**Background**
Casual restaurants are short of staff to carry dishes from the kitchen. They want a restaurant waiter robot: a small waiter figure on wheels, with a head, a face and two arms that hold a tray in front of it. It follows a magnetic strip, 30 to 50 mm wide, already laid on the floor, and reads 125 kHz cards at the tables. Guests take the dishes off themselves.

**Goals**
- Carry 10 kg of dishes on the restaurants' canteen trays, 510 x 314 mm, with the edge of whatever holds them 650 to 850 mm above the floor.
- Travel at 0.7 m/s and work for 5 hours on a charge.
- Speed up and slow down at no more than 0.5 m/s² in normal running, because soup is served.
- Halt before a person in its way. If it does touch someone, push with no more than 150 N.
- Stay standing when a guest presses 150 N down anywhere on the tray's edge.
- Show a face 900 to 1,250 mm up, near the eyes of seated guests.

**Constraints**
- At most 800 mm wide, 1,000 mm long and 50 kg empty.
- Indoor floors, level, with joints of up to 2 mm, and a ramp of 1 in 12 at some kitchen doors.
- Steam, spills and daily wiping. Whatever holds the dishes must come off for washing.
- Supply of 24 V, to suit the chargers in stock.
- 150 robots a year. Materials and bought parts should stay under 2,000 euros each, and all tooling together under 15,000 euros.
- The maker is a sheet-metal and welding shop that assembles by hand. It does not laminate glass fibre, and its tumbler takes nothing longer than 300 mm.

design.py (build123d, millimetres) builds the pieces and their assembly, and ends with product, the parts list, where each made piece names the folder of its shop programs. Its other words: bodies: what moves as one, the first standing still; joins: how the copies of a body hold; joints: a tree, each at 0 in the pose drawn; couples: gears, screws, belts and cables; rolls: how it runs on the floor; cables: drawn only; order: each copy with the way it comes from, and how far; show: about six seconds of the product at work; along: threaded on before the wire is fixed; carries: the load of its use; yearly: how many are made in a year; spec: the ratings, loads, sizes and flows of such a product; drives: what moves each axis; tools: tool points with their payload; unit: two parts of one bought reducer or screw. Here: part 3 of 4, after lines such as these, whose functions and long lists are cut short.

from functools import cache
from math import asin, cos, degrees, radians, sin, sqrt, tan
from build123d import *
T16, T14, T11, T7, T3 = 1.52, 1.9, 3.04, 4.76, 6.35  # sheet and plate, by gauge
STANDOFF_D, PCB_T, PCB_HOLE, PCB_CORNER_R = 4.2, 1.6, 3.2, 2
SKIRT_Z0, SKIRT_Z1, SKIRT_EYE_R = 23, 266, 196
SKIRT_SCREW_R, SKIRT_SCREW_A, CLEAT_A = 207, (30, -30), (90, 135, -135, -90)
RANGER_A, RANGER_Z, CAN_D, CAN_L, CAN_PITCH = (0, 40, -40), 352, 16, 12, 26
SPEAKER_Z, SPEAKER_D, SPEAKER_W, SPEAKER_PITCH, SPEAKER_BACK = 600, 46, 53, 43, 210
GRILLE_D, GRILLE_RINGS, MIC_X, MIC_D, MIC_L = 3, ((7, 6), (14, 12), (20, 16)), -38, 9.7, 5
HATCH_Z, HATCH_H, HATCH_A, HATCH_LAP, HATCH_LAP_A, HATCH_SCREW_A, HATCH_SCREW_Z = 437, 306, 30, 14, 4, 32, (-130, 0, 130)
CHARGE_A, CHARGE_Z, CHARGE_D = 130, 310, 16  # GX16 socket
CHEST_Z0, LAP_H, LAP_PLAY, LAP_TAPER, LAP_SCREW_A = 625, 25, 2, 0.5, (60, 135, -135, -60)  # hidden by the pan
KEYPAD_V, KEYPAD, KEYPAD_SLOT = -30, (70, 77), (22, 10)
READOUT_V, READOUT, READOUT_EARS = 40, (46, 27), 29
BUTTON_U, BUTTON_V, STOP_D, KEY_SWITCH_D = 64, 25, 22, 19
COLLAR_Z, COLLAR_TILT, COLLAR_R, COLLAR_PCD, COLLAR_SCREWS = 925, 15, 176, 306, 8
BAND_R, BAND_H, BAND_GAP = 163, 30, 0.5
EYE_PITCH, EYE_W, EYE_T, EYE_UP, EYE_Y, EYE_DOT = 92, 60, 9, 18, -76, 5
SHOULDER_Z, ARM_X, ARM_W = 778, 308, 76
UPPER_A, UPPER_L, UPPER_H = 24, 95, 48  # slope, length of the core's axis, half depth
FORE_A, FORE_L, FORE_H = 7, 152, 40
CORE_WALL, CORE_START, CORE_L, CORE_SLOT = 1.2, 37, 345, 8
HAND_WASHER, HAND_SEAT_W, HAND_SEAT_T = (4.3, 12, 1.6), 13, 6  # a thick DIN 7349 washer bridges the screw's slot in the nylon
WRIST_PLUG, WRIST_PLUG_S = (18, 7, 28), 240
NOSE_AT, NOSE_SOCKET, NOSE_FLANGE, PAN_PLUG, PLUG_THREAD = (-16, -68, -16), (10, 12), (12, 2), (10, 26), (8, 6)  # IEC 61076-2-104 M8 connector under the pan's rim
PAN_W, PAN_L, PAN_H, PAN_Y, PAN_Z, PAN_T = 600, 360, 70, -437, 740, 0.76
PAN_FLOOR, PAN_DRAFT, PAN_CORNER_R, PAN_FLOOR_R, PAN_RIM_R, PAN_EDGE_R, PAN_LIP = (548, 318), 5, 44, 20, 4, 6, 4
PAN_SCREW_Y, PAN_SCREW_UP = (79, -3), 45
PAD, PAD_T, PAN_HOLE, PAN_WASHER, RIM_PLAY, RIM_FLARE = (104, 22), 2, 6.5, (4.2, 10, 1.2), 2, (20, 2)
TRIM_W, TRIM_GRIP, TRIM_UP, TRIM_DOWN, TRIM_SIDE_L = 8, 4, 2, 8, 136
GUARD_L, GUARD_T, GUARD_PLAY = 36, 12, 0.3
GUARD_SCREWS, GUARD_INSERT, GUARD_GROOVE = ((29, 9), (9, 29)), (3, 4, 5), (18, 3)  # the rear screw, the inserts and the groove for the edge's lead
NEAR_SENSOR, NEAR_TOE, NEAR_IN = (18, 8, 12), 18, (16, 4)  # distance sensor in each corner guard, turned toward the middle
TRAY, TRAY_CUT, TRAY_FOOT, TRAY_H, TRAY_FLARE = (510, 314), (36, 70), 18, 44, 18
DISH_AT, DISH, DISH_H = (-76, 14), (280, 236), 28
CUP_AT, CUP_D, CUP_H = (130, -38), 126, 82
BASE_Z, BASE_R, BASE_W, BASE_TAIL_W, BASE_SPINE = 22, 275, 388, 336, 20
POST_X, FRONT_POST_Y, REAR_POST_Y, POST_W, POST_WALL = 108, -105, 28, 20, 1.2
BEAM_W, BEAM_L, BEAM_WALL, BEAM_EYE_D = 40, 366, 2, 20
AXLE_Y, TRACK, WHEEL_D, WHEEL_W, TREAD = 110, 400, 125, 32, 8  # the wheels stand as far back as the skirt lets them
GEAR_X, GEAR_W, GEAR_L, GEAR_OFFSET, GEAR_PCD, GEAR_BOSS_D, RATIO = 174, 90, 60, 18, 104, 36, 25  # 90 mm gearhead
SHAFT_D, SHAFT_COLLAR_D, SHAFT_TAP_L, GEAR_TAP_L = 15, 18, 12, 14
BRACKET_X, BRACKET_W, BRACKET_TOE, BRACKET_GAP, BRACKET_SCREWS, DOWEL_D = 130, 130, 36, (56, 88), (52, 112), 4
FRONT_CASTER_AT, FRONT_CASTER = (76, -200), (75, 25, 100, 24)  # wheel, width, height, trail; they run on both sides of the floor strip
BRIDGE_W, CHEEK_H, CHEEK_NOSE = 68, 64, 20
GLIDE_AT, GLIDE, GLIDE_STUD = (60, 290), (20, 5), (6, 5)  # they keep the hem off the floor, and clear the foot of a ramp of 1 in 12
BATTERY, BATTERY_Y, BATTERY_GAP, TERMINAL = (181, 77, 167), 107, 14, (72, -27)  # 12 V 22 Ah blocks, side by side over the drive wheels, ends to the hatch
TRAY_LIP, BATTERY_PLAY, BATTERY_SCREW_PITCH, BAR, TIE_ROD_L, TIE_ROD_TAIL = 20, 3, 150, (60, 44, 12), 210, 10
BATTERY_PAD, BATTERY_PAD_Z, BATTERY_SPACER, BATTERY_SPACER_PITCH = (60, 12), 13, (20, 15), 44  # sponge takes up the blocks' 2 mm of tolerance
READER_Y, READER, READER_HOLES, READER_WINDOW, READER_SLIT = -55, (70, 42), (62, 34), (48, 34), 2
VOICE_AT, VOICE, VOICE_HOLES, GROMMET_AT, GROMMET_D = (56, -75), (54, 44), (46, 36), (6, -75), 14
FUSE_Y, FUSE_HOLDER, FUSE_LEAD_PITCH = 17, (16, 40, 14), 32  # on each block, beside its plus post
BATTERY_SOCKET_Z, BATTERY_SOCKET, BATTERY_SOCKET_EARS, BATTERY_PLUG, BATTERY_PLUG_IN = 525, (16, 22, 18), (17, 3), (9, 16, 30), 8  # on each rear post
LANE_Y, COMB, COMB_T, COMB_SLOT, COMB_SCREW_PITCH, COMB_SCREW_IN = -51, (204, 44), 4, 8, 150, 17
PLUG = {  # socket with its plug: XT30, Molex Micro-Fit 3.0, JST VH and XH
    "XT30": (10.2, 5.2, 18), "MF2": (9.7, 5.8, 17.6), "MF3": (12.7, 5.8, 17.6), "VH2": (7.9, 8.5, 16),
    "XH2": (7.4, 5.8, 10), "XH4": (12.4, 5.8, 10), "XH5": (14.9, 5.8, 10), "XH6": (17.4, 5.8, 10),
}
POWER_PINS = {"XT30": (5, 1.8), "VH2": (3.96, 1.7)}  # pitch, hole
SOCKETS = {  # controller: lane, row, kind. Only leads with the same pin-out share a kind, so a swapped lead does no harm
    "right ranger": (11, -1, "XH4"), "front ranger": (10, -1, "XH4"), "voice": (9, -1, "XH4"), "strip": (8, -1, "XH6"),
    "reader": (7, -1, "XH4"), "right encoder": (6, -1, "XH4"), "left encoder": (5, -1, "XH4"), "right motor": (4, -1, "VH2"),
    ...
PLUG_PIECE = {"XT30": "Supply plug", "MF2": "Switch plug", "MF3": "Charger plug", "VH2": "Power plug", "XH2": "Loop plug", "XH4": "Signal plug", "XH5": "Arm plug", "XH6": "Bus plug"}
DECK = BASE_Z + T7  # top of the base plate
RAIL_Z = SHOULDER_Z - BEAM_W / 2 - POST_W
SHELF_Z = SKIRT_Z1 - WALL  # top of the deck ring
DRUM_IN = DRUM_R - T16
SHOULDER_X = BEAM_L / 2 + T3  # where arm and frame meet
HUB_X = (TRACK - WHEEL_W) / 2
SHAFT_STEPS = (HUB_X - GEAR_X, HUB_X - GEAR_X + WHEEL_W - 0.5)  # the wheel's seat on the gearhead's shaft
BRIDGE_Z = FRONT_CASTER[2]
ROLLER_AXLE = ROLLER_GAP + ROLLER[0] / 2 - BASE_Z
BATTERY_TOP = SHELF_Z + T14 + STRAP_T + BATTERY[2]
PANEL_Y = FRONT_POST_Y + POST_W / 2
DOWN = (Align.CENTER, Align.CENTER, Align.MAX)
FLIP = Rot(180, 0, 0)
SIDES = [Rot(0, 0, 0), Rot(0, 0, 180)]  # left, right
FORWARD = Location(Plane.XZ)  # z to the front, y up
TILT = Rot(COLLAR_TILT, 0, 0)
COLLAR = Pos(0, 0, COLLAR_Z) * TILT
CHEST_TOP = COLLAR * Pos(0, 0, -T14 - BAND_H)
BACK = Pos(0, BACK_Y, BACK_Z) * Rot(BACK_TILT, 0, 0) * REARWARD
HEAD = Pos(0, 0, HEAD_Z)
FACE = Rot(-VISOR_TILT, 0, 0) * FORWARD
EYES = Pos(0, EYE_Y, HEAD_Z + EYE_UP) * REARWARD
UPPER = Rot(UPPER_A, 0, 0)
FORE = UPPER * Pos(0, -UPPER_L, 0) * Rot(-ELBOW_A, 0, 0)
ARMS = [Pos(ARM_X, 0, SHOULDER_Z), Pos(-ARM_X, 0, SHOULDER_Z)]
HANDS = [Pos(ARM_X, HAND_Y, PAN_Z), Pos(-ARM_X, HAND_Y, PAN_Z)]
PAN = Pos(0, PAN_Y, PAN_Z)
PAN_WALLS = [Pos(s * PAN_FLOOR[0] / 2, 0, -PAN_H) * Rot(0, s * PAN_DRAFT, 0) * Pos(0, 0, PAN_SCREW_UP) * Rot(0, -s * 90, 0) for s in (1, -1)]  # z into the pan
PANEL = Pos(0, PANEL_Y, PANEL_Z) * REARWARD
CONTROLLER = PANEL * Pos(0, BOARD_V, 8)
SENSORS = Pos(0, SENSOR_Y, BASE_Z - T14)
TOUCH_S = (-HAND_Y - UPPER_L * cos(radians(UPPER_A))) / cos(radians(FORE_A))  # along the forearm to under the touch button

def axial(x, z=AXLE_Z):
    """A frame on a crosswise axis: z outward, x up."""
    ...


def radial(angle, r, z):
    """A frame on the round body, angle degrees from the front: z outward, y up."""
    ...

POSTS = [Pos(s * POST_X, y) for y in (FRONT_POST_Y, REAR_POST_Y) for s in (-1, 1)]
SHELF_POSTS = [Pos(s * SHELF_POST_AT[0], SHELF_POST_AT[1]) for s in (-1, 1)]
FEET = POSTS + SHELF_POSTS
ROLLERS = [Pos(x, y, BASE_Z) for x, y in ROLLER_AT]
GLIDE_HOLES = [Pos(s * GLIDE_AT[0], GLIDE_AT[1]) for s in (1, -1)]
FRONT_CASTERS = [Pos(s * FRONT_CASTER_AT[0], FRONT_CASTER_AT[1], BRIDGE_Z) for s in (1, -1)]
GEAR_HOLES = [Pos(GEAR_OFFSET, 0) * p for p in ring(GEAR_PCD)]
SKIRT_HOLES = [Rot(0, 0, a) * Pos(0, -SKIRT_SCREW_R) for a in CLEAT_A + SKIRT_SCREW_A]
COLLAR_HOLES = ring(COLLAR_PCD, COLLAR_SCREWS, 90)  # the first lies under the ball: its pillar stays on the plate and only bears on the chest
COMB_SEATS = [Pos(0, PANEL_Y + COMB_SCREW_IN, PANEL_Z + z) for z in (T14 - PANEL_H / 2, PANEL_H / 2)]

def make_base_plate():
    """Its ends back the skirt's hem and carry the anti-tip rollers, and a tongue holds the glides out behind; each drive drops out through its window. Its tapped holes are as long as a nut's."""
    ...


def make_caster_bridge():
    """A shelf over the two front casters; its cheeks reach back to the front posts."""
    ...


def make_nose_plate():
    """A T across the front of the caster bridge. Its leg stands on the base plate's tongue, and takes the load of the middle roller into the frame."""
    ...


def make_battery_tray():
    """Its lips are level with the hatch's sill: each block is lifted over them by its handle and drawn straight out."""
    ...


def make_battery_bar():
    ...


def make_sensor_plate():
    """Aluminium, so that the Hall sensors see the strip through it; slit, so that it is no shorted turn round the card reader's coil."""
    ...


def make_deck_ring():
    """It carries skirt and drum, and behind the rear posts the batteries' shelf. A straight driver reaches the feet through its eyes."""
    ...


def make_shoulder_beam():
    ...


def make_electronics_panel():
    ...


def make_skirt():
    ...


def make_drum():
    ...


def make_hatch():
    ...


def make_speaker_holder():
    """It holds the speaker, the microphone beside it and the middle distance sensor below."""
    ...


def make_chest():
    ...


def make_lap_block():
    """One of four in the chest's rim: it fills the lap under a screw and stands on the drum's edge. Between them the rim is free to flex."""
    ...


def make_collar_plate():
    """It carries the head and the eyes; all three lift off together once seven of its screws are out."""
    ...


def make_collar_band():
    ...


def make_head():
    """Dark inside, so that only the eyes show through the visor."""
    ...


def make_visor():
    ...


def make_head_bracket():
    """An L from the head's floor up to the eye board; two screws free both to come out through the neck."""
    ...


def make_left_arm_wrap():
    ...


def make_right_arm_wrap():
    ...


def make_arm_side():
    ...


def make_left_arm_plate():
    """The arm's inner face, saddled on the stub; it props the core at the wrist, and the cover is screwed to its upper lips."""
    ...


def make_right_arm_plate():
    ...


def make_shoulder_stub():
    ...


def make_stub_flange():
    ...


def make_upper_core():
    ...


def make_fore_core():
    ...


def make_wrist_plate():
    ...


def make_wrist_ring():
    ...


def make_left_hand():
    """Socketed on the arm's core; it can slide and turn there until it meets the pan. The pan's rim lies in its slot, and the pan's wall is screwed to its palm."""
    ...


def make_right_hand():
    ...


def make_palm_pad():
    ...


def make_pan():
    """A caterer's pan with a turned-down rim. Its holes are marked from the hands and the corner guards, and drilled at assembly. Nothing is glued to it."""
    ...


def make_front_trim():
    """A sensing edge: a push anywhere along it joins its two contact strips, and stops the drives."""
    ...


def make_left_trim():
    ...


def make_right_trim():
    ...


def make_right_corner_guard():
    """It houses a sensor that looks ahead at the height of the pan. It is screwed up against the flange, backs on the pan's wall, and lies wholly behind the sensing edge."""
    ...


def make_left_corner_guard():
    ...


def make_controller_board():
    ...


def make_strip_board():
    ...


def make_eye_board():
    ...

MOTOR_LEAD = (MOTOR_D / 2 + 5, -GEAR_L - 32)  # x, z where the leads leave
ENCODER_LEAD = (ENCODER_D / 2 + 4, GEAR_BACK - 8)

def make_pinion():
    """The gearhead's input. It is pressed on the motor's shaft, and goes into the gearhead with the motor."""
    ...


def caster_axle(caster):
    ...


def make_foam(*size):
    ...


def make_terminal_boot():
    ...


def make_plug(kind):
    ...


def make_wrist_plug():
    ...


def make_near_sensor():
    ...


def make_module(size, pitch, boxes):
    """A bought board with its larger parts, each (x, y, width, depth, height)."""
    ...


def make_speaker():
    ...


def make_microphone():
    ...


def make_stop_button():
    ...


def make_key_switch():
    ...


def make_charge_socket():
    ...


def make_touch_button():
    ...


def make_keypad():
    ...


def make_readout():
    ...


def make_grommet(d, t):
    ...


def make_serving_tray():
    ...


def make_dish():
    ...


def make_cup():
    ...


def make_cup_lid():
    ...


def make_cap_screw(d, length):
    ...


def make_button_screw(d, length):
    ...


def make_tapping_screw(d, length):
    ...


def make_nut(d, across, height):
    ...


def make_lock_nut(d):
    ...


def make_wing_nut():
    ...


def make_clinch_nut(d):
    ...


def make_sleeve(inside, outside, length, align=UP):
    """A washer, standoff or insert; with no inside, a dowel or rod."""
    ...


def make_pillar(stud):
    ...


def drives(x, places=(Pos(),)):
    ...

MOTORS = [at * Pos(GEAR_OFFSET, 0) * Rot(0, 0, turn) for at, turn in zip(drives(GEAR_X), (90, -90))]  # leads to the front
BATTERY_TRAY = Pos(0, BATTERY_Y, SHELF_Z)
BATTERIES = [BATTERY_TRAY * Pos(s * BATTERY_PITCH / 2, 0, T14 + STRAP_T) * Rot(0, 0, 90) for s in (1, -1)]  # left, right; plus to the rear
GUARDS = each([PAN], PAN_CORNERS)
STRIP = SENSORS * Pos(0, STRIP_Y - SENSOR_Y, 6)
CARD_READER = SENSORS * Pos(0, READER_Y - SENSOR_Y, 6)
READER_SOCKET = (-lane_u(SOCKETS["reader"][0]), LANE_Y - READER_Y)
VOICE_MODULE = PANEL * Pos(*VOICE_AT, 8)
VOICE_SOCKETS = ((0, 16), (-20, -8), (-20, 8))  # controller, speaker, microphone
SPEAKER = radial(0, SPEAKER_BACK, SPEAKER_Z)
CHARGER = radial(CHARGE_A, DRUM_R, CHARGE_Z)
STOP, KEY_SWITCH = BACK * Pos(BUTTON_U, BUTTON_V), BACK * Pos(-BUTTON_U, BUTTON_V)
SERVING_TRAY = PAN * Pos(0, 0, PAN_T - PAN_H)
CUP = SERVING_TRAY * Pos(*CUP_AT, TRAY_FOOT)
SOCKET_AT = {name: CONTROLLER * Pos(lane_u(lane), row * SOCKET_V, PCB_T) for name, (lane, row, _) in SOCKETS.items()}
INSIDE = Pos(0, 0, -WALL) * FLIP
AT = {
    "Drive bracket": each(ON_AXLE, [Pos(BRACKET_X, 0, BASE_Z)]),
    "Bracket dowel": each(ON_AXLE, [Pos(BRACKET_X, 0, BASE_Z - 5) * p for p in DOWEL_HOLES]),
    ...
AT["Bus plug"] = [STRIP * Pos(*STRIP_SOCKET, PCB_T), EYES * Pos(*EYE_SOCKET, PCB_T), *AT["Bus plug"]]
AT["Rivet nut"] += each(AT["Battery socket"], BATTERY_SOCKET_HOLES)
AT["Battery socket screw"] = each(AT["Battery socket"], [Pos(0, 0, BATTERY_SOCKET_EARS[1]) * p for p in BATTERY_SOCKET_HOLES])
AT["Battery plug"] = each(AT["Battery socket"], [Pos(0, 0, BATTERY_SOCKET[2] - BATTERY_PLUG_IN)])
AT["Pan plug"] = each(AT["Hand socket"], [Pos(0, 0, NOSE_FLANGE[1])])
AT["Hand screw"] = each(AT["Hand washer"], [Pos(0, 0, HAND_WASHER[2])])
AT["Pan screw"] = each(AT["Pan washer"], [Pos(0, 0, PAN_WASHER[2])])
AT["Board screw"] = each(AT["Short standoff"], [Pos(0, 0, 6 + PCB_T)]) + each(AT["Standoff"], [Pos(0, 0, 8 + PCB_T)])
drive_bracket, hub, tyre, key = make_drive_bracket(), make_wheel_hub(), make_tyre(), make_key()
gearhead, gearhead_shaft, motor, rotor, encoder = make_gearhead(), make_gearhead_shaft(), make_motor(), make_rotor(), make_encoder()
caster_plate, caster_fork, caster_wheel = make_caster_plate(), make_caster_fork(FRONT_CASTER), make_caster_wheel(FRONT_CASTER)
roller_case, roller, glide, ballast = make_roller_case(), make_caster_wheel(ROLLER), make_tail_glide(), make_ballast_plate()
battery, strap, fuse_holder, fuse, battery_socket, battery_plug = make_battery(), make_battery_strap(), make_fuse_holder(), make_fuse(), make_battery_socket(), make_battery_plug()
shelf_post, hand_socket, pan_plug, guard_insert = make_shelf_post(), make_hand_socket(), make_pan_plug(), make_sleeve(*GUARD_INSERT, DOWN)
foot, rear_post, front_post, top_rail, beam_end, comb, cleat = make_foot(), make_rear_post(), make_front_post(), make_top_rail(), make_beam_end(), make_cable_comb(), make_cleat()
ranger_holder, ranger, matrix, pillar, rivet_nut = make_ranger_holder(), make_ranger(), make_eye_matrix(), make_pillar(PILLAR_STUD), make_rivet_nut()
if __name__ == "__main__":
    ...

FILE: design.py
    boot, pinion, lap_block, wrist_plug, near_sensor = make_terminal_boot(), make_pinion(), make_lap_block(), make_wrist_plug(), make_near_sensor()
    stub, stub_flange, upper_core, fore_core = make_shoulder_stub(), make_stub_flange(), make_upper_core(), make_fore_core()
    wrist_plate, wrist_ring, arm_side, pad, touch_button, hand_washer = make_wrist_plate(), make_wrist_ring(), make_arm_side(), make_palm_pad(), make_touch_button(), make_sleeve(*HAND_WASHER)
    power_plug, signal_plug, arm_plug, bus_plug = make_plug("VH2"), make_plug("XH4"), make_plug("XH5"), make_plug("XH6")
    short_standoff, standoff, insert, wheel_washer = make_sleeve(3, STANDOFF_D, 6), make_sleeve(3, STANDOFF_D, 8), make_sleeve(4, 5, 6, DOWN), make_sleeve(5.3, 25, 1.5)
    dowel, pan_washer, battery_pad, battery_spacer = make_sleeve(0, DOWEL_D, 10), make_sleeve(*PAN_WASHER), make_foam(*BATTERY_PAD, BATTERY_PLAY), make_foam(BATTERY_GAP, *BATTERY_SPACER)
    assembly = Compound(children=[
        Pos(0, 0, BASE_Z) * make_base_plate(),  # Base plate-1
        *[at * drive_bracket for at in AT["Drive bracket"]],  # Drive bracket
        *[at * dowel for at in AT["Bracket dowel"]],  # Bracket dowel
        *[at * make_button_screw(5, 10) for at in AT["Bracket screw"]],  # Bracket screw
        *[at * gearhead for at in drives(GEAR_X)],  # Gearhead
        *[at * gearhead_shaft for at in drives(GEAR_X)],  # Gearhead shaft
        *[at * pinion for at in drives(GEAR_X, [Pos(GEAR_OFFSET, 0)])],  # Gearhead pinion
        *[at * motor for at in MOTORS],  # Motor
        *[at * make_cap_screw(6, 20) for at in AT["Motor screw"]],  # Motor screw
        *[at * rotor for at in MOTORS],  # Rotor
        *[at * encoder for at in MOTORS],  # Encoder
        *[at * make_button_screw(6, 16) for at in AT["Gearhead screw"]],  # Gearhead screw
        *[at * key for at in drives(GEAR_X)],  # Gearhead key
        *[at * hub for at in drives(TRACK / 2)],  # Wheel hub
        *[at * tyre for at in drives(TRACK / 2)],  # Tyre
        *[at * wheel_washer for at in drives(HUB_X + WHEEL_W)],  # Wheel washer
        *[at * make_cap_screw(5, 12) for at in AT["Wheel screw"]],  # Wheel screw
        Pos(0, FRONT_CASTER_AT[1], BRIDGE_Z) * make_caster_bridge(),  # Caster bridge-1
        Pos(0, FRONT_CASTER_AT[1] - BRIDGE_W / 2, BRIDGE_Z) * FORWARD * make_nose_plate(),  # Nose plate-1
        *[at * caster_plate for at in FRONT_CASTERS],  # Caster plate
        *[at * caster_fork for at in FRONT_CASTERS],  # Caster fork
        *[at * Pos(caster_axle(FRONT_CASTER)) * Rot(0, 90, 0) * caster_wheel for at in FRONT_CASTERS],  # Caster wheel
        *[at * make_button_screw(5, 8) for at in AT["Caster screw"]],  # Caster screw
        *[at * make_clinch_nut(5) for at in AT["Caster nut"]],  # Caster nut
        *[at * roller_case for at in ROLLERS],  # Roller case
        *[at * Pos(0, 0, ROLLER_AXLE) * Rot(0, 90, 0) * roller for at in ROLLERS],  # Roller
        *[at * make_button_screw(4, 8) for at in AT["Roller screw"]],  # Roller screw
        *[Pos(0, 0, BASE_Z) * at * glide for at in GLIDE_HOLES],  # Tail glide
        *[at * ballast for at in AT["Ballast plate"]],  # Ballast plate
        *[at * make_cap_screw(5, 25) for at in AT["Ballast screw"]],  # Ballast screw
        BATTERY_TRAY * make_battery_tray(),  # Battery tray-1
        *[at * make_button_screw(4, 6) for at in AT["Battery tray screw"]],  # Battery tray screw
        *[at * battery_pad for at in AT["Battery pad"]],  # Battery pad
        *[at * battery_spacer for at in AT["Battery spacer"]],  # Battery spacer
        *[at * battery for at in BATTERIES],  # Battery
        *[at * strap for at in BATTERIES],  # Battery strap
        *[at * boot for at in AT["Terminal boot"]],  # Terminal boot
        *[at * fuse_holder for at in AT["Fuse holder"]],  # Fuse holder
        *[at * Pos(0, 0, FUSE_HOLDER[2] - 8) * fuse for at in AT["Fuse holder"]],  # Fuse
        *[at * battery_plug for at in AT["Battery plug"]],  # Battery plug
        *[at * battery_socket for at in AT["Battery socket"]],  # Battery socket
        *[at * make_button_screw(4, 12) for at in AT["Battery socket screw"]],  # Battery socket screw
        Pos(0, BATTERY_Y, BATTERY_TOP) * make_battery_bar(),  # Battery bar-1
        BATTERY_TRAY * Pos(0, 0, TIE_ROD_L - TIE_ROD_TAIL - T11) * make_sleeve(0, 6, TIE_ROD_L, DOWN),  # Tie rod-1
        BATTERY_TRAY * Pos(0, 0, -T11) * FLIP * make_lock_nut(6),  # Tie rod nut-1
        Pos(0, BATTERY_Y, BATTERY_TOP + T14) * make_wing_nut(),  # Wing nut-1

        SENSORS * make_sensor_plate(),  # Sensor plate-1
        *[at * make_button_screw(4, 6) for at in AT["Sensor plate screw"]],  # Sensor plate screw
        *[at * short_standoff for at in AT["Short standoff"]],  # Short standoff
        STRIP * make_strip_board(),  # Strip sensor board-1
        CARD_READER * make_module(READER, READER_HOLES, [(*READER_SOCKET, *PLUG["XH4"]), (6, 0, 38, 28, 3)]),  # Card reader-1
        *[Pos(0, 0, DECK) * at * foot for at in FEET],  # Foot
        *[at * make_cap_screw(5, 10) for at in AT["Foot screw"]],  # Foot screw
        *[Pos(0, 0, DECK + T7) * at * front_post for at in POSTS[:2]],  # Front post
        *[Pos(0, 0, DECK + T7) * at * rear_post for at in POSTS[2:]],  # Rear post
        *[Pos(0, 0, DECK + T7) * at * shelf_post for at in SHELF_POSTS],  # Shelf post
        Pos(0, 0, SHELF_Z - T11) * make_deck_ring(),  # Deck ring-1
        *[Pos(s * POST_X, (FRONT_POST_Y + REAR_POST_Y) / 2, RAIL_Z + POST_W / 2) * FORWARD * top_rail for s in (-1, 1)],  # Top rail
        Pos(0, 0, SHOULDER_Z) * Rot(0, 90, 0) * make_shoulder_beam(),  # Shoulder beam-1
        *[side * axial(BEAM_L / 2, SHOULDER_Z) * beam_end for side in SIDES],  # Beam end
        *[at * dowel for at in AT["Shoulder dowel"]],  # Shoulder dowel
        *[Pos(0, 0, SHOULDER_Z + z) * make_grommet(BEAM_EYE_D, BEAM_WALL) for z in (-BEAM_W / 2, BEAM_W / 2 - BEAM_WALL)],  # Beam grommet
        *[at * rivet_nut for at in AT["Rivet nut"]],  # Rivet nut
        PANEL * make_electronics_panel(),  # Electronics panel-1
        *[at * make_button_screw(4, 12) for at in AT["Panel screw"]],  # Panel screw
        *[at * make_clinch_nut(4) for at in AT["Panel nut"]],  # Panel nut
        PANEL * Pos(*GROMMET_AT) * make_grommet(GROMMET_D, T14),  # Panel grommet-1
        *[at * comb for at in COMB_SEATS],  # Cable comb
        *[at * make_button_screw(4, 8) for at in AT["Comb screw"]],  # Comb screw
        *[at * standoff for at in AT["Standoff"]],  # Standoff
        *[at * make_button_screw(3, 6) for at in AT["Board screw"]],  # Board screw
        CONTROLLER * make_controller_board(),  # Controller board-1
        SOCKET_AT["battery"] * make_plug("XT30"),  # Supply plug-1
        SOCKET_AT["charger"] * make_plug("MF3"),  # Charger plug-1
        SOCKET_AT["key"] * make_plug("MF2"),  # Switch plug-1
        SOCKET_AT["stop"] * make_plug("XH2"),  # Loop plug-1
        *[at * power_plug for at in AT["Power plug"]],  # Power plug
        *[at * arm_plug for at in AT["Arm plug"]],  # Arm plug
        *[at * signal_plug for at in AT["Signal plug"]],  # Signal plug
        *[at * bus_plug for at in AT["Bus plug"]],  # Bus plug
        VOICE_MODULE * make_module(VOICE, VOICE_HOLES, [(*VOICE_SOCKETS[0], *PLUG["XH4"]), *[(*p, 5.8, 7.4, 10) for p in VOICE_SOCKETS[1:]], (6, -4, 14, 14, 2)]),  # Voice module-1
        make_skirt(),  # Skirt-1
        *[Pos(0, 0, SKIRT_Z1) * at * cleat for at in SKIRT_HOLES[:len(CLEAT_A)]],  # Cleat
        *[at * make_button_screw(3, 6) for at in AT["Skirt screw"]],  # Skirt screw
        *[at * make_button_screw(3, 10) for at in AT["Cleat screw"]],  # Cleat screw
        make_drum(),  # Drum-1
        *[at * make_button_screw(3, 5) for at in AT["Drum screw"]],  # Drum screw
        *[at * make_clinch_nut(4) for at in AT["Drum nut"]],  # Drum nut
        *[radial(a, 0, RANGER_Z) * ranger_holder for a in RANGER_A],  # Ranger holder
        *[at * ranger for at in AT["Ranger"]],  # Ranger
        *[at * make_tapping_screw(2.2, 6.5) for at in AT["Ranger screw"]],  # Ranger screw
        radial(0, 0, SPEAKER_Z) * make_speaker_holder(),  # Speaker holder-1
        SPEAKER * make_speaker(),  # Speaker-1
        *[at * make_tapping_screw(2.9, 9.5) for at in AT["Speaker screw"]],  # Speaker screw
        SPEAKER * Pos(MIC_X, 0) * make_microphone(),  # Microphone-1
        CHARGER * make_charge_socket(),  # Charging socket-1
        radial(CHARGE_A, sqrt(DRUM_IN**2 - 11**2), CHARGE_Z) * FLIP * make_nut(CHARGE_D, 19, 3),  # Socket nut-1
        Pos(0, 0, HATCH_Z) * Rot(0, 0, 180) * make_hatch(),  # Hatch-1
        *[at * make_button_screw(4, 6) for at in AT["Hatch screw"]],  # Hatch screw
        make_chest(),  # Chest-1
        *[Rot(0, 0, a) * lap_block for a in LAP_SCREW_A],  # Lap block
        *[at * make_button_screw(4, 10) for at in AT["Chest screw"]],  # Chest screw
        STOP * make_stop_button(),  # Stop button-1
        STOP * INSIDE * make_nut(STOP_D, 27, 4),  # Stop button nut-1
        KEY_SWITCH * make_key_switch(),  # Key switch-1
        KEY_SWITCH * INSIDE * make_nut(KEY_SWITCH_D, 22, 3),  # Key switch nut-1
        BACK * Pos(0, KEYPAD_V) * make_keypad(),  # Keypad-1
        BACK * Pos(0, READOUT_V) * make_readout(),  # Readout-1
        *[at * make_button_screw(3, 10) for at in AT["Readout screw"]],  # Readout screw
        *[at * make_lock_nut(3) for at in AT["Readout nut"]],  # Readout nut
        *[at * pillar for at in AT["Pillar"]],  # Pillar
        CHEST_TOP * COLLAR_HOLES[0] * make_pillar(0),  # Rear pillar-1
        *[at * make_lock_nut(4) for at in AT["Pillar nut"]],  # Pillar nut
        COLLAR * make_collar_plate(),  # Collar plate-1
        CHEST_TOP * Pos(0, 0, BAND_GAP) * make_collar_band(),  # Collar band-1
        *[at * make_button_screw(4, 8) for at in AT["Collar screw"]],  # Collar screw
        HEAD * make_head(),  # Head-1
        *[at * make_button_screw(4, 12) for at in AT["Head screw"]],  # Head screw
        *[at * make_lock_nut(4) for at in AT["Head nut"]],  # Head nut
        HEAD * make_head_bracket(),  # Head bracket-1
        *[at * make_button_screw(4, 10) for at in AT["Head bracket screw"]],  # Head bracket screw
        *[at * make_clinch_nut(4) for at in AT["Head bracket nut"]],  # Head bracket nut
        EYES * make_eye_board(),  # Eye board-1
        *[EYES * Pos(s * EYE_PITCH / 2, 0) * FLIP * matrix for s in (-1, 1)],  # Eye LED matrix
        HEAD * make_visor(),  # Visor-1
        *[arm * UPPER * Rot(0, turn, 0) * stub for arm, turn in zip(ARMS, (0, 180))],  # Shoulder stub
        *[side * axial(SHOULDER_X, SHOULDER_Z) * stub_flange for side in SIDES],  # Stub flange
        *[at * make_cap_screw(6, 12) for at in AT["Shoulder screw"]],  # Shoulder screw
        *[arm * UPPER * Pos(0, -UPPER_L, 0) * upper_core for arm in ARMS],  # Upper core
        *[arm * FORE * fore_core for arm in ARMS],  # Fore core
        ARMS[0] * make_left_arm_plate(),  # Left arm plate-1
        ARMS[1] * make_right_arm_plate(),  # Right arm plate-1
        *[arm * FORE * Pos(0, T11 - FORE_L, 0) * FORWARD * turn * wrist_plate for arm, turn in zip(ARMS, SIDES)],  # Wrist plate
        *[arm * FORE * Pos(0, -FORE_L, 0) * FORWARD * wrist_ring for arm in ARMS],  # Wrist ring
        ARMS[0] * make_left_arm_wrap(),  # Left arm wrap-1
        ARMS[1] * make_right_arm_wrap(),  # Right arm wrap-1
        *[arm * Pos(s * (ARM_W - T16) / 2, 0, 0) * arm_side for arm, s in zip(ARMS, (1, -1))],  # Arm side
        *[at * make_tapping_screw(2.9, 6.5) for at in AT["Cover screw"]],  # Cover screw
        HANDS[0] * make_left_hand(),  # Left hand-1
        HANDS[1] * make_right_hand(),  # Right hand-1
        *[at * hand_washer for at in AT["Hand washer"]],  # Hand washer
        *[at * make_button_screw(4, 16) for at in AT["Hand screw"]],  # Hand screw
        *[at * touch_button for at in AT["Touch button"]],  # Touch button
        *[at * wrist_plug for at in AT["Wrist plug"]],  # Wrist plug
        *[at * hand_socket for at in AT["Hand socket"]],  # Hand socket
        *[at * insert for at in AT["Palm insert"]],  # Palm insert
        *[PAN * wall * Pos(0, sum(PAN_SCREW_Y) / 2) * pad for wall in PAN_WALLS],  # Palm pad
        PAN * make_pan(),  # Pan-1
        *[at * pan_washer for at in AT["Pan washer"]],  # Pan washer
        *[at * make_button_screw(4, 10) for at in AT["Pan screw"]],  # Pan screw
        PAN * Pos(0, -PAN_L / 2) * make_front_trim(),  # Front trim-1
        PAN * Pos(PAN_W / 2, -PAN_L / 2) * Rot(0, 0, 90) * make_left_trim(),  # Left trim-1
        PAN * Pos(-PAN_W / 2, -PAN_L / 2) * Rot(0, 0, -90) * make_right_trim(),  # Right trim-1
        GUARDS[0] * make_left_corner_guard(),  # Left corner guard-1
        GUARDS[1] * make_right_corner_guard(),  # Right corner guard-1
        *[at * guard_insert for at in AT["Guard insert"]],  # Guard insert
        *[at * make_button_screw(3, 6) for at in AT["Guard screw"]],  # Guard screw
        *[at * pan_plug for at in AT["Pan plug"]],  # Pan plug
        *[at * near_sensor for at in AT["Near sensor"]],  # Near sensor
        SERVING_TRAY * make_serving_tray(),  # Serving tray-1
        SERVING_TRAY * Pos(*DISH_AT, TRAY_FOOT) * make_dish(),  # Dish-1
        CUP * make_cup(),  # Soup cup-1
        CUP * Pos(0, 0, CUP_H) * make_cup_lid(),  # Cup lid-1
    ])


# ================================================================ wiring
def xyz(at, *offset):
    return [round(v, 3) for v in (at * Pos(*offset) if offset else at).position]


def way(at, sign=1):
    return [round(sign * v, 4) for v in Plane(at).z_dir]


def lead(d, *corners, finish="black rubber", bend=4.5):
    """A cable of diameter d along these corners, each rounded to so many diameters."""
    points = [Vector(*p) for p in corners]
    ways = [(b - a).normalized() for a, b in zip(points, points[1:])]
    through = [(points[0], ways[0])]
    for corner, a, b in zip(points[1:], ways, ways[1:]):
        back = bend * d * tan(radians(a.get_angle(b)) / 2)
        through += [(corner - a * back, a), (corner + b * back, b)]
    through.append((points[-1], ways[-1]))
    return {"d": d, "finish": finish, "through": [["chassis", [round(v, 2) for v in p], [round(v, 3) for v in w]] for p, w in through]}


def lane(name, z, shift=0):
    """From a plug on the controller out to its slot in the comb, and along that to height z."""
    x, y, row = xyz(SOCKET_AT[name], 0, 0, PLUG[SOCKETS[name][2]][2])
    return [(x + shift, y, row), (x + shift, LANE_Y, row), (x + shift, LANE_Y, z)]


def from_above(point, z):
    return [(*point[:2], z), point]


def ranger_lead(name, at, *via):
    plug = xyz(at, 0, -13, -PCB_T - 3)
    return lead(3, *lane(name, 305), *via, *from_above(plug, 305), finish="grey rubber")


def motor_lead(name, end, top, turn):
    x, y, z = end
    return lead(4, *lane(name, top), (x, y - 25, turn), (x, y - 25, z), end)


def control_lead(d, name, at, depth, **more):
    behind = xyz(at, 0, 0, -80)
    return lead(d, *lane(name, 680), (*behind[:2], 690), behind, xyz(at, 0, 0, -depth), finish="black rubber" if d > 3 else "grey rubber", **more)


def hand_leads(name, i, s):
    """From the controller to the plug in the arm's tube, and on to the touch button and the socket in the hand's nose; from the pan's plug to the sensor in its corner and that end of the sensing edge."""
    tube, plug, socket = ARMS[i] * FORE, AT["Wrist plug"][i], AT["Hand socket"][i]
    x, y, z = xyz(AT["Pan plug"][i], 0, 0, PAN_PLUG[1])
    sensor, edge = xyz(AT["Near sensor"][i], 0, 0, -NEAR_SENSOR[2]), xyz(GUARDS[i], -s * GUARD_GROOVE[0], TRIM_GRIP, -(PAN_LIP + TRIM_DOWN) / 2)
    behind = PAN_Y - PAN_L / 2 + GUARD_L + 3
    slack = lambda up: [(x, y, z + up), (x, y - 8, z + up), (x, (y + behind) / 2, z + up - 8)]
    return [
        lead(3.5, *lane(name, 660), (4 * s, -3, 715), (4 * s, -3, SHOULDER_Z), xyz(ARMS[i]), xyz(tube), xyz(plug), finish="grey rubber"),
        lead(3, xyz(plug, 0, 2, WRIST_PLUG[2]), xyz(tube, 0, -TOUCH_S, 2), xyz(AT["Touch button"][i]), finish="grey rubber"),
        lead(3, xyz(plug, 0, -2, WRIST_PLUG[2]), xyz(tube, 0, -CORE_L + 5, -2), xyz(socket, 0, 0, -NOSE_SOCKET[1] - 10), xyz(socket, 0, 0, -NOSE_SOCKET[1]), finish="grey rubber"),
        lead(2.5, *slack(-1), (sensor[0], behind, sensor[2]), sensor),
        lead(2.5, *slack(1.5), (edge[0], behind, edge[2]), edge),  # a core for each strip
    ]


def battery_leads(i):
    """A block's own harness: from its plus post to its fuse, and from the fuse and the minus post to its plug."""
    minus, plus = (xyz(at, 0, 0, 6) for at in AT["Terminal boot"][2 * i:2 * i + 2])
    fuse_in, fuse_out = (xyz(AT["Fuse holder"][i], 0, s * FUSE_LEAD_PITCH / 2, FUSE_HOLDER[2]) for s in (-1, 1))
    pole = lambda s: [xyz(AT["Battery plug"][i], 0, 4 * s, BATTERY_PLUG[2] + out) for out in (22, 0)]
    over = BATTERY_TOP + 30
    return [
        lead(3, *from_above(plus, over)[::-1], *from_above(fuse_in, over), finish=RED),
        lead(3, *from_above(fuse_out, BATTERY_SOCKET_Z)[::-1], *pole(1), finish=RED),
        lead(3, *from_above(minus, over)[::-1], (*pole(-1)[0][:2], over + 25), *pole(-1)),
    ]


def socket_pole(i, s):
    """From the plus (s = 1) or minus pole of a battery socket inward."""
    return [xyz(AT["Battery socket"][i], (1 - 2 * i) * (BATTERY_SOCKET[0] / 2 + out), 4 * s, 5) for out in (0, 22)]


def supply_pole(s):
    """From the plus (s = 1) or minus pole of the controller's supply plug outward."""
    return [xyz(SOCKET_AT["battery"], -s * POWER_PINS["XT30"][0] / 2, 0, PLUG["XT30"][2] + out) for out in (0, 43)]


def voice_leads(socket, shift, *onward):
    """A red and a black core, side by side."""
    (x, y, z), (gx, _, gz) = xyz(VOICE_MODULE, *socket, PCB_T + 10), xyz(PANEL, *GROMMET_AT, 0)
    corners = [(x, y, z), (x, y + 15, z), (gx, y + 15, gz + shift), (gx, PANEL_Y - 35, gz + shift), *onward]
    return [lead(1.3, *[(px + s, py + s, pz) if 0 < i < len(corners) - 1 else (px + s, py, pz) for i, (px, py, pz) in enumerate(corners)], finish=finish) for s, finish in ((1, RED), (-1, "black rubber"))]


MOTOR_ENDS, ENCODER_ENDS = ([xyz(at, x, 0, z) for at in MOTORS] for x, z in (MOTOR_LEAD, ENCODER_LEAD))
STRIP_PLUG, EYE_PLUG = AT["Bus plug"][:2]
RED = "red rubber"

# Rails
#   Battery, 24 V, 10 A: two 12 V 22 Ah blocks, each with a fuse beside its plus post and a keyed plug; their sockets put them in series, and either plug isolates the pack.
#   The posts are bolted on the bench, so no tool comes near them in the robot. A 3 A charger joins the rail on the controller, through a diode.
#   Charging socket: pin 1 plus, pin 2 pilot, pin 3 minus. The charger's plug bridges pilot and minus, so U1 knows of it with the mains on or off.
#   Nothing is at mains voltage, the frame carries no current, and U1 stops the drives at a flat battery or with the charger in.
#   Motor, 24 V, 4.8 A rated and 7 A peak: the battery rail itself, so that no contact closes on the bridges' capacitors.
#   Switched, 24 V, 1 A: from the battery rail through the key switch.
#   Logic, 5 V, 1.5 A: from the switched rail by converter U2.
#   Stop loop, 24 V, 35 mA: from the switched rail through fuse F1 and the stop button to the coils of K1 and K2.
#   Edge loop, 0.4 mA: from behind the stop button through R19, the left arm, one strip of the pan's sensing edge and the right arm to gate U5 and transistor Q2. The other strip lies on minus at both ends.
#   Sockets: battery XT30 (15 A), charger and key switch Micro-Fit of three and two ways (5 A), motors VH (10 A). The stop loop's 24 V lies only on XH of two and five ways, which no logic lead has.
# Stop
#   An open loop or a pressed edge acts twice: gate U5 turns both bridges off, and then K1 and K2 take both leads of each motor off its bridge and join them. U1 reads the loop and waits for a new start.
#   The shorted motors stop the loaded robot in about 0.26 m from 0.7 m/s, and act the same with the key off: a push of 150 N moves it at 0.2 m/s, at their rated current.
#   It is made for level floors and has no holding brake. To wheel it by hand, staff set the keypad to let the bridges coast.
# Obstacles
#   Three distance sensors watch the pan's path, each with its zones taught to the robot's width: the corner ones cross 0.33 m ahead, and the middle one covers the gap between them.
#   U1 runs at more than 0.07 m/s only while all three, and the rangers, report 1.1 m clear; it is down to that speed in 0.88 m and halts 0.2 m short. A silent sensor halts it too.
#   The sensing edge is the last resort, for that creep: 0.14 J, or about 100 N from the robot's own mass.
# Loads and inputs, each on the cable of its name
#   Left and right motor: H-bridges U3 and U4 of 0.2 ohm and 6 A, limited to 3.5 A; U1 ramps them at 0.3 m/s2 for the sake of soup and grip, and turns them off if an encoder stalls.
#   Left and right encoder, three rangers, two hand buttons, three distance sensors: each on its own input of U1. Strip sensor and eyes: its SPI. Keypad and readout: its I2C.
#   Strip sensor: eight linear Hall sensors of 100 mV/mT and a 10-bit converter; the strip gives them about 1.4 mT, or 28 counts.
#   Card reader and voice module: its two serial ports. Speaker and microphone: the voice module.
CABLES = [
    *battery_leads(0),
    *battery_leads(1),
    lead(3, *socket_pole(0, -1), (0, REAR_POST_Y, BATTERY_SOCKET_Z), *socket_pole(1, 1)[::-1]),  # series link
    lead(3, *supply_pole(1), *socket_pole(0, 1)[::-1], finish=RED),  # plus
    lead(3, *supply_pole(-1), (-POST_X + 30, 0, BATTERY_SOCKET_Z - 4), *socket_pole(1, -1)[::-1]),  # minus
    lead(4, *lane("charger", 285), (POST_X + 28, -10, 295), (POST_X + 28, REAR_POST_Y + 20, 300), xyz(CHARGER, 0, 0, -55), xyz(CHARGER, 0, 0, -18), bend=4),
    motor_lead("left motor", MOTOR_ENDS[0], 160, 115),
    motor_lead("right motor", MOTOR_ENDS[1], 200, 125),
    *[lead(3, *lane(f"{side} encoder", end[2]), end, finish="grey rubber") for side, end in zip(("left", "right"), ENCODER_ENDS)],
    lead(3.5, *lane("strip", 140), *from_above(xyz(STRIP_PLUG, 0, 0, 10), 90), finish="grey rubber"),
    lead(3, *lane("reader", xyz(CARD_READER, 0, 0, PCB_T + 10)[2]), finish="grey rubber"),
    ranger_lead("front ranger", AT["Ranger"][0]),
    ranger_lead("left ranger", AT["Ranger"][1], (POST_X + 28, FRONT_POST_Y + 34, 305)),
    ranger_lead("right ranger", AT["Ranger"][2], (-POST_X - 28, FRONT_POST_Y + 34, 305)),
    lead(4, *lane("voice", xyz(VOICE_MODULE, *VOICE_SOCKETS[0], 0)[2]), xyz(VOICE_MODULE, *VOICE_SOCKETS[0], PCB_T + 10), finish="grey rubber"),
    *voice_leads(VOICE_SOCKETS[1], -2, *from_above(xyz(SPEAKER, 0, -23, -8), 460)),
    *voice_leads(VOICE_SOCKETS[2], 2, xyz(SPEAKER, MIC_X, 0, -40), xyz(SPEAKER, MIC_X, 0, 0)),
    lead(2.5, *lane("middle sensor", 650), (-6, PANEL_Y - 45, 650), *[xyz(AT["Near sensor"][2], -6, 0, -NEAR_SENSOR[2] - back) for back in (50, 0)], finish="grey rubber"),
    control_lead(4, "key", KEY_SWITCH, 30, bend=4),
    control_lead(4, "stop", STOP, 42),
    control_lead(3, "keypad", BACK * Pos(0, KEYPAD_V), 12),
    control_lead(3, "readout", BACK * Pos(0, READOUT_V) * Pos(-12, 0), 18),
    *hand_leads("left hand", 0, 1),
    *hand_leads("right hand", 1, -1),
    lead(3.5, *lane("eyes", 645), (0, 4, 690), (0, 4, COLLAR_Z + 50), xyz(EYE_PLUG, 0, 0, 55), xyz(EYE_PLUG, 0, 0, 10), finish="grey rubber"),
]


# ================================================================ the product
def named(piece, first=1, last=None):
    return [f"{piece}-{i}" for i in range(first, (last or len(AT[piece])) + 1)]


def put(copies, start=(0, 0, 1), travel=40):
    return {"put": [copies] if isinstance(copies, str) else copies, "from": list(start), "travel": travel}


def fit(piece, first=1, last=None, travel=25, sign=1):
    """Steps that put these copies in along their own axes, those of one direction together."""
    steps = {}
    for name in named(piece, first, last):
        steps.setdefault(tuple(way(AT[piece][int(name.rpartition("-")[2]) - 1], sign)), []).append(name)
    return [put(names, start, travel) for start, names in steps.items()]


def from_behind(copy, lift):
    """Straight in from the hatch's side, and so far down."""
    return {"put": [copy], "path": [[0, 0, lift], [0, 240, 0]]}


def group(name, first, *steps):
    return {"group": name, "steps": [{"put": [first]}, *steps]}


def drive_steps(n, s):
    out, inward = (s, 0, 0), (-s, 0, 0)
    return [
        group(f"motor {n}", f"Gearhead pinion-{n}", put([f"Motor-{n}", f"Rotor-{n}"], inward), put(f"Encoder-{n}", inward)),  # the pinion stands on the anvil, and the ram bears on the shaft's rear end
        group(f"drive {n}", f"Drive bracket-{n}", put([f"Gearhead-{n}", f"Gearhead shaft-{n}"], inward, 130), *fit("Gearhead screw", 4 * n - 3, 4 * n),
              put(f"@motor {n}", inward, 60), *fit("Motor screw", 4 * n - 3, 4 * n, 110), put(f"Gearhead key-{n}", travel=60),
              put([f"Wheel hub-{n}", f"Tyre-{n}"], out), put(f"Wheel washer-{n}", out), *fit("Wheel screw", n, n)),
        put(f"@drive {n}", BELOW, 120), *fit("Bracket screw", 4 * n - 3, 4 * n),
    ]


def caster_steps(n):
    return [put([f"Caster {part}-{n}" for part in ("plate", "fork", "wheel")], BELOW, 100), *fit("Caster screw", 4 * n - 3, 4 * n, travel=90)]


def battery_steps(n):
    return [
        group(f"battery {n}", f"Battery-{n}", {"put": [f"Battery strap-{n}"], "in_place": "tied"}, put([f"Fuse holder-{n}", f"Fuse-{n}"]), *fit("Terminal boot", 2 * n - 1, 2 * n)),
        from_behind(f"@battery {n}", TRAY_LIP + 5),
    ]


def guard_steps(n, side):
    return [
        group(f"guard {n}", f"{side} corner guard-1", *fit("Guard insert", 2 * n - 1, 2 * n), *fit("Near sensor", n, n)),
        put(f"@guard {n}", BELOW, 70), *fit("Guard screw", 2 * n - 1, 2 * n), *fit("Pan plug", n, n),
    ]


def arm_steps(n, s, side):
    out, upper, fore = (s, 0, 0), way(UPPER * FORWARD), way(FORE * FORWARD)
    return [
        group(f"arm {n}", f"Shoulder stub-{n}", put(f"Stub flange-{n}", (-s, 0, 0)), put(f"Upper core-{n}", upper), put(f"Fore core-{n}", fore), put(f"{side} arm plate-1", upper),
              put(f"Wrist plate-{n}", fore, 220), put(f"Wrist ring-{n}", fore, 220), *fit("Rivet nut", n + 4, n + 4)),
        put(f"@arm {n}", out, 60), *fit("Shoulder screw", 4 * n - 3, 4 * n, 160),
        group(f"cover {n}", f"{side} arm wrap-1", put(f"Arm side-{n}", out)),
        put(f"@cover {n}", out, 90), *fit("Cover screw", 3 * n - 2, 3 * n),
        group(f"hand {n}", f"{side} hand-1", *fit("Palm insert", 2 * n - 1, 2 * n), put(f"Palm pad-{n}", way(PAN_WALLS[n - 1])), *fit("Touch button", n, n), *fit("Hand socket", n, n)),
        put(f"Wrist plug-{n}", fore, 120), put(f"@hand {n}", fore, 140), *fit("Hand washer", n, n), *fit("Hand screw", n, n),
    ]


FRONT, REAR, BELOW = (0, -1, 0), (0, 1, 0), (0, 0, -1)
CONTROLLER_PLUGS = [name for piece in PLUG_PIECE.values() for name in named(piece, 3 if piece == "Bus plug" else 1)]
# The screws of drives, casters, frame, shoulders and hands are set with medium thread locker. The batteries go in last, through the hatch.
# The leads of button and socket are threaded into the hand and pinned into its plug on the bench; that is joined outside the arm's tube and pushed in with its slack.
# The hand screws are tightened to 1 N m once the pan is on. For washing, two plugs and four screws free the pan; with the guards' screws out, guards and trims pull off it.
ORDER = [
    {"put": ["Base plate-1"]},
    *fit("Bracket dowel"),
    group("strip sensor", "Strip sensor board-1", put("Bus plug-1")),
    group("floor sensors", "Sensor plate-1", *fit("Short standoff", sign=-1), put("@strip sensor"), put("Card reader-1"), *fit("Board screw", 1, 8)),
    put("@floor sensors", BELOW), *fit("Sensor plate screw"),
    *[put([f"Roller case-{n}", f"Roller-{n}"], BELOW) for n in (1, 2, 3)], *fit("Roller screw"), put(named("Tail glide", 1, 2), BELOW),
    *[put(name) for name in named("Ballast plate")], *fit("Ballast screw", travel=40),
    group("frame", "Deck ring-1", put(named("Front post", 1, 2) + named("Rear post", 1, 2), travel=260), put(named("Shelf post", 1, 2), BELOW), put(named("Foot", 1, 6), BELOW), put(named("Top rail", 1, 2)), put("Shoulder beam-1"),
          put("Beam end-1", (1, 0, 0)), put("Beam end-2", (-1, 0, 0)), put("Caster bridge-1", FRONT, 60), put("Nose plate-1", FRONT), *fit("Rivet nut", 1, 4), *fit("Rivet nut", 7), *fit("Caster nut")),
    put("@frame", travel=220), *fit("Foot screw", travel=760), put("Tie rod-1"), put("Tie rod nut-1", BELOW), *fit("Battery socket"), *fit("Battery socket screw"),
    *fit("Shoulder dowel"), put("Beam grommet-1", BELOW), put("Beam grommet-2"),
    *caster_steps(1), *caster_steps(2), *drive_steps(1, 1), *drive_steps(2, -1),
    group("controller", "Controller board-1", put(CONTROLLER_PLUGS, REAR)),
    group("panel", "Electronics panel-1", *fit("Standoff", 1, 10, sign=-1), *fit("Panel nut", travel=10), put("Panel grommet-1", REAR), put(named("Cable comb", 1, 2)), *fit("Comb screw"), put("@controller", REAR), put("Voice module-1", REAR),
          *fit("Board screw", 9, 18)),
    {"put": ["@panel"], "path": [[0, 15, 0], [260, 0, 0]]}, *fit("Panel screw"),
    put("Skirt-1", travel=1110), *fit("Skirt screw"), put(named("Cleat", 1, 4)), *fit("Cleat screw"),
    group("battery tray", "Battery tray-1", *fit("Battery pad"), *fit("Battery spacer")), from_behind("@battery tray", TIE_ROD_L), *fit("Battery tray screw"),
    group("drum", "Drum-1", *fit("Drum nut"), *[put(f"Ranger holder-{i}", way(at, -1)) for i, at in enumerate(AT["Ranger"], 1)], *fit("Ranger", sign=-1), *fit("Ranger screw"), put("Speaker holder-1", REAR),
          put(["Speaker-1", "Microphone-1", "Near sensor-3"], REAR), *fit("Speaker screw"), put("Charging socket-1", way(CHARGER)), put("Socket nut-1", way(CHARGER, -1))),
    put("@drum", travel=860), *fit("Drum screw"),
    group("chest", "Chest-1", *[put(f"Lap block-{i}", way(at, -1)) for i, at in enumerate(AT["Chest screw"], 1)], *fit("Pillar"), *fit("Pillar nut"), put(["Stop button-1", "Key switch-1", "Keypad-1", "Readout-1"], way(BACK), 60),
          put(["Stop button nut-1", "Key switch nut-1"], way(BACK, -1), 50), *fit("Readout screw"), *fit("Readout nut")),
    put("@chest", travel=500), *fit("Chest screw"),
    *arm_steps(1, 1, "Left"), *arm_steps(2, -1, "Right"),
    group("collar", "Collar plate-1", put("Collar band-1", way(COLLAR, -1)), put("Rear pillar-1", way(COLLAR, -1)), *fit("Collar screw", 1, 1)),
    group("eye board", "Eye board-1", put("Bus plug-2", REAR), put(named("Eye LED matrix", 1, 2), FRONT)),
    group("eyes", "Head bracket-1", *fit("Standoff", 11, 14, sign=-1), *fit("Head bracket nut"), put("@eye board", FRONT), *fit("Board screw", 19, 22)),
    group("head", "Head-1", put("@collar", way(COLLAR, -1)), *fit("Head screw"), {"put": named("Head nut"), "path": [xyz(TILT, 0, 0, 140), [0, -200, 0]]}, put("Visor-1", way(FACE), 110),
          {"put": ["@eyes"], "path": [xyz(TILT, 0, 0, 2), xyz(TILT, 0, 75, 0), xyz(TILT, 0, 0, -230)]}, *fit("Head bracket screw")),
    put("@head", way(COLLAR), 60),
    *[{"put": [name], "path": [xyz(TILT, 0, 0, 12), xyz(TILT * p)]} for name, p in zip(named("Collar screw", 2), COLLAR_HOLES[1:])],  # the two rearmost take an angled key
    put("Pan-1", FRONT, 240), *fit("Pan washer"), *fit("Pan screw"), put("Front trim-1", FRONT), put("Left trim-1", (1, 0, 0)), put("Right trim-1", (-1, 0, 0)),
    *guard_steps(1, "Left"), *guard_steps(2, "Right"),
    *battery_steps(1), *battery_steps(2), from_behind("Battery bar-1", 40), from_behind("Wing nut-1", 40),
    *[{"put": [name], "path": [[0, 20, 0], [-s * POST_X / 2, 0, 0], [0, 240, 0]]} for name, s in zip(named("Battery plug"), (1, -1))],
    put("Hatch-1", REAR), *fit("Hatch screw"),
    put("Serving tray-1", travel=80), put(["Dish-1", "Soup cup-1"], travel=80), put("Cup lid-1"),
]

FRAME_POSTS = named("Front post", 1, 2) + named("Rear post", 1, 2)
JOINS = [
    *[[post, other, "weld"] for i, post in enumerate(FRAME_POSTS) for other in (f"Foot-{i + 1}", "Deck ring-1", f"Top rail-{i % 2 + 1}")],  # MIG fillets
    *[[a, b, "weld"] for n in (1, 2) for a, b in (("Caster bridge-1", f"Front post-{n}"), (f"Shelf post-{n}", "Deck ring-1"), (f"Shelf post-{n}", f"Foot-{n + 4}"))],
    ["Nose plate-1", "Caster bridge-1", "weld"],
    *[["Shoulder beam-1", other, "weld"] for other in ("Top rail-1", "Top rail-2", "Beam end-1", "Beam end-2")],
    *[[a, b, "weld"] for n, side in ((1, "Left"), (2, "Right")) for a, b in (  # TIG
        (f"Shoulder stub-{n}", f"Stub flange-{n}"), (f"Shoulder stub-{n}", f"Upper core-{n}"), (f"Upper core-{n}", f"Fore core-{n}"), (f"Shoulder stub-{n}", f"{side} arm plate-1"),
        (f"Fore core-{n}", f"Wrist plate-{n}"), (f"{side} arm plate-1", f"Wrist plate-{n}"), (f"Fore core-{n}", f"Wrist ring-{n}"), (f"{side} arm wrap-1", f"Arm side-{n}"))],
    ["Collar plate-1", "Collar band-1", "weld"],  # TIG stitches inside
    *[[dowel_name, "Base plate-1", "press"] for dowel_name in named("Bracket dowel")],

    *[[name, f"Beam end-{i // 2 + 1}", "press"] for i, name in enumerate(named("Shoulder dowel"))],
    *[[f"Rotor-{n}", f"Gearhead pinion-{n}", "press"] for n in (1, 2)],  # the gearhead comes with its pinion loose, bored S7 for the motor's h6 shaft
    *[[name, "Sensor plate-1", "press"] for name in named("Short standoff")],
    *[[name, "Electronics panel-1" if i < 10 else "Head bracket-1", "press"] for i, name in enumerate(named("Standoff"))],
    *[[name, "Left hand-1" if i < 2 else "Right hand-1", "press"] for i, name in enumerate(named("Palm insert"))],  # knurled and melted in
    *[[name, sheet, "press"] for piece, sheet in (("Caster nut", "Caster bridge-1"), ("Panel nut", "Electronics panel-1"), ("Drum nut", "Drum-1"), ("Head bracket nut", "Head bracket-1")) for name in named(piece)],
    *[[name, tube, "crimp"] for name, tube in zip(named("Rivet nut"), ("Front post-2", "Front post-1", "Front post-2", "Front post-1", "Fore core-1", "Fore core-2", *["Rear post-2"] * 2, *["Rear post-1"] * 2))],  # pulled up with rivet pliers
    *[[name, f"Battery-{i // 2 + 1}", "press"] for i, name in enumerate(named("Terminal boot"))],  # stretched over the terminals
    *[[name, "Controller board-1", "solder"] for name in CONTROLLER_PLUGS],
    ["Bus plug-1", "Strip sensor board-1", "solder"],
    *[[name, "Eye board-1", "solder"] for name in ("Bus plug-2", "Eye LED matrix-1", "Eye LED matrix-2")],
    *[[name, "Chest-1", "glue"] for name in named("Lap block", 1, 4)],
    *[[name, holder, "glue"] for name, holder in zip(named("Near sensor"), ("Left corner guard-1", "Right corner guard-1", "Speaker holder-1"))],
    *[[f"Battery strap-{n}", f"Battery-{n}", "tie"] for n in (1, 2)],
    *[[name, "Battery tray-1", "glue"] for name in named("Battery pad") + named("Battery spacer")],
    *[[f"Fuse holder-{n}", f"Battery-{n}", "glue"] for n in (1, 2)],  # foam tape
    *[[f"Battery plug-{n}", f"Battery socket-{n}", "press"] for n in (1, 2)],  # its sprung contacts grip
    *[[name, "Drum-1", "glue"] for name in named("Ranger holder", 1, 3) + ["Speaker holder-1"]],
    ["Microphone-1", "Speaker holder-1", "glue"], ["Keypad-1", "Chest-1", "glue"], ["Visor-1", "Head-1", "glue"],
    *[[f"{part}-{n}", f"{side} hand-1", "glue"] for n, side in ((1, "Left"), (2, "Right")) for part in ("Palm pad", "Touch button", "Hand socket")],
    *[[f"{side} trim-1", "Pan-1", "snap"] for side in ("Front", "Left", "Right")],  # pushed on the rim
    *[[name, "Left corner guard-1" if i < 2 else "Right corner guard-1", "press"] for i, name in enumerate(named("Guard insert"))],  # knurled and melted in
    ["Serving tray-1", "Pan-1", "rests"], ["Dish-1", "Serving tray-1", "rests"], ["Soup cup-1", "Serving tray-1", "rests"], ["Cup lid-1", "Soup cup-1", "rests"],
]

STEEL, SHEET_STEEL, SHEET_ALU = "mild steel S235", "steel DC01", "aluminium 5052-H32"
SILVER, WINE, BLACK = "#bcc1ca paint", "#720f26 paint", "#2b2d31 paint"
MADE = {
    **{name: (STEEL, BLACK) for name in ("Base plate", "Foot", "Front post", "Rear post", "Deck ring", "Top rail", "Shoulder beam", "Beam end", "Caster bridge", "Nose plate", "Shelf post", "Ballast plate")},
    **{name: (STEEL, "zinc steel") for name in ("Drive bracket", "Cleat")},
    **{name: (STEEL, SILVER) for name in ("Shoulder stub", "Stub flange", "Upper core", "Fore core", "Wrist plate", "Wrist ring")},
    **{name: (SHEET_STEEL, SILVER) for name in ("Left arm plate", "Right arm plate")},
    **{name: (SHEET_ALU, SILVER) for name in ("Drum", "Hatch", "Left arm wrap", "Right arm wrap", "Arm side")},
    **{name: (SHEET_ALU, "#a9afb9 paint") for name in ("Collar plate", "Collar band")},
    **{name: (SHEET_ALU, "aluminium") for name in ("Battery tray", "Battery bar", "Sensor plate", "Electronics panel")},
    **{name: ("PA12", SILVER) for name in ("Left hand", "Right hand")},
    **{name: ("PA12", "#1c1d20 plastic") for name in ("Ranger holder", "Speaker holder", "Lap block", "Left corner guard", "Right corner guard")},
    **{name: ("rubber EPDM", "black rubber") for name in ("Left trim", "Right trim", "Palm pad")},
    **{name: ("FR4", "green plastic") for name in ("Controller board", "Strip sensor board")}, "Eye board": ("FR4", "black plastic"),
    "Head bracket": (SHEET_STEEL, BLACK), "Cable comb": ("ABS", "#e8e8e2 plastic"),
    "Skirt": ("ABS", WINE), "Chest": ("ABS", SILVER), "Head": ("PVC", SILVER), "Visor": ("acrylic", "#8a0a1e clear"),
}
MORE = {"Head": {"inside": "#46060f plastic"}}  # rigid vinyl, coloured through: it takes paint and the visor's glue, and doesn't swell in steam
STANDARD = {
    "ISO4762 M5x10": ("Foot screw",), "ISO4762 M5x12": ("Wheel screw",), "ISO4762 M5x25": ("Ballast screw",), "ISO4762 M6x12": ("Shoulder screw",), "ISO4762 M6x20": ("Motor screw",),
    "ISO7380 M3x5": ("Drum screw",), "ISO7380 M3x6": ("Board screw", "Skirt screw", "Guard screw"), "ISO7380 M3x10": ("Readout screw", "Cleat screw"),
    "ISO7380 M4x6": ("Sensor plate screw", "Hatch screw", "Battery tray screw"), "ISO7380 M4x8": ("Collar screw", "Comb screw", "Roller screw"),
    "ISO7380 M4x10": ("Head bracket screw", "Pan screw", "Chest screw"), "ISO7380 M4x12": ("Head screw", "Panel screw", "Battery socket screw"), "ISO7380 M4x16": ("Hand screw",),
    "ISO7380 M5x8": ("Caster screw",), "ISO7380 M5x10": ("Bracket screw",), "ISO7380 M6x16": ("Gearhead screw",),
    "TAPPING 2.2x6.5": ("Ranger screw",), "TAPPING 2.9x6.5": ("Cover screw",), "TAPPING 2.9x9.5": ("Speaker screw",),
    "ISO2338 4x10": ("Bracket dowel", "Shoulder dowel"), "ISO10511 M3": ("Readout nut",), "ISO10511 M4": ("Pillar nut", "Head nut"), "ISO7040 M6": ("Tie rod nut",), f"ROD M6x{TIE_ROD_L}": ("Tie rod",),
    "CLINCH M4": ("Panel nut", "Drum nut", "Head bracket nut"), "CLINCH M5": ("Caster nut",),
    "STANDOFF M3x6": ("Short standoff",), "STANDOFF M3x8": ("Standoff",), "INSERT M4x6": ("Palm insert",), "INSERT M3x5": ("Guard insert",), "DIN315 M6": ("Wing nut",),
}
IN_SIGHT = {"Pan screw": "stainless steel", "Guard screw": "stainless steel", **dict.fromkeys(("Collar screw", "Cover screw", "Drum screw", "Hatch screw", "Chest screw", "Hand screw", "Readout screw"), "zinc steel")}


def unit(name, material, finish, grams, **more):
    return {"bought": name, "material": material, "finish": finish, "grams": grams, **more}


def thread(male, d, pitch, start, end):
    return {"male": male, "d": d, "pitch": pitch, "from": list(start), "to": list(end)}


def panel_thread(d, length, male=True):
    return [thread(male, d, 1, (0, 0, 0), (0, 0, -length if male else length))]


MOTOR, GEARBOX = "brushed DC motor 24 V 40 W 3000 rpm with Hall encoder", "spur gearbox 25:1, 90 square, greased, 15 shaft on ball bearings for 450 N overhung"
DRIVE_WHEEL = "drive wheel 125 x 32, polyurethane on aluminium, keyed bore 15, 80 kg"
CASTER, TIP_ROLLER = "swivel castor 75 mm, soft tread, on ball races, 100 high, 60 kg", "recessed fixed castor 36 mm, nylon wheel, 80 kg"
BLADE_FUSE, DARK, WHITE = "blade fuse 10 A 32 V, breaking 1000 A, in its in-line holder", "black plastic", "#f1f1ec plastic"
PILLAR_THREAD = thread(False, 4, 0.7, (0, 0, BAND_H), (0, 0, BAND_H - 10))
UNITS = {
    "Gearhead": unit(GEARBOX, "aluminium", "#9aa0a6 paint", 800, threads=[thread(False, 6, 1, xyz(p, 0, 0, z), xyz(p, 0, 0, z + deep)) for p in GEAR_HOLES for z, deep in ((0, -GEAR_TAP_L), (-GEAR_L, GEAR_TAP_L))]),
    "Gearhead shaft": unit(GEARBOX, "steel", "steel", 180, threads=[thread(False, 5, 0.8, (0, 0, SHAFT_STEPS[1]), (0, 0, SHAFT_STEPS[1] - SHAFT_TAP_L))]), "Gearhead pinion": unit(GEARBOX, "steel", "steel", 45),
    "Motor": unit(MOTOR, "steel", BLACK, 700), "Rotor": unit(MOTOR, "steel", "copper", 420), "Encoder": unit(MOTOR, "ABS", DARK, 20),
    "Gearhead key": unit("parallel key DIN 6885 A 5 x 5 x 20", "steel", "steel", 3.7),
    "Wheel hub": unit(DRIVE_WHEEL, "aluminium", "aluminium", 290), "Tyre": unit(DRIVE_WHEEL, "TPU", "black rubber", 105),
    "Wheel washer": unit("mudguard washer 5.3 x 25 x 1.5", "steel", "zinc steel", 5.5),
    "Caster plate": unit(CASTER, "steel", "zinc steel", 95), "Caster fork": unit(CASTER, "steel", "zinc steel", 115), "Caster wheel": unit(CASTER, "TPU", "#55585c plastic", 90),
    "Roller case": unit(TIP_ROLLER, "steel", "zinc steel", 34), "Roller": unit(TIP_ROLLER, "PA6", DARK, 14),
    "Tail glide": unit("screw-in nylon glide 20 x 5 with M6 steel stud, cut to 5 mm", "PA6", DARK, 3, threads=[thread(True, GLIDE_STUD[0], 1, (0, 0, 0), (0, 0, GLIDE_STUD[1]))]),
    "Pan": unit("catering pan 600 x 360 x 70 with turned-down rim", "stainless steel 304", "stainless steel", 1890),
    "Hand washer": unit("thick washer DIN 7349 4.3 x 12 x 1.6", "steel", "zinc steel", 1.2),
    "Pan washer": unit("bonded sealing washer 4.2 x 10", "stainless steel 304", "stainless steel", 0.5),
    "Front trim": unit("push-on miniature safety edge switch 8 x 10, four-wire, normally open, 30 V 10 mA, cut to length", "rubber EPDM", "black rubber", 45),
    "Near sensor": unit("infrared time-of-flight distance sensor with pulse output and plug, 5 V, 2 m, 8 x 8 zones over 45 degrees", "PC", DARK, 2),
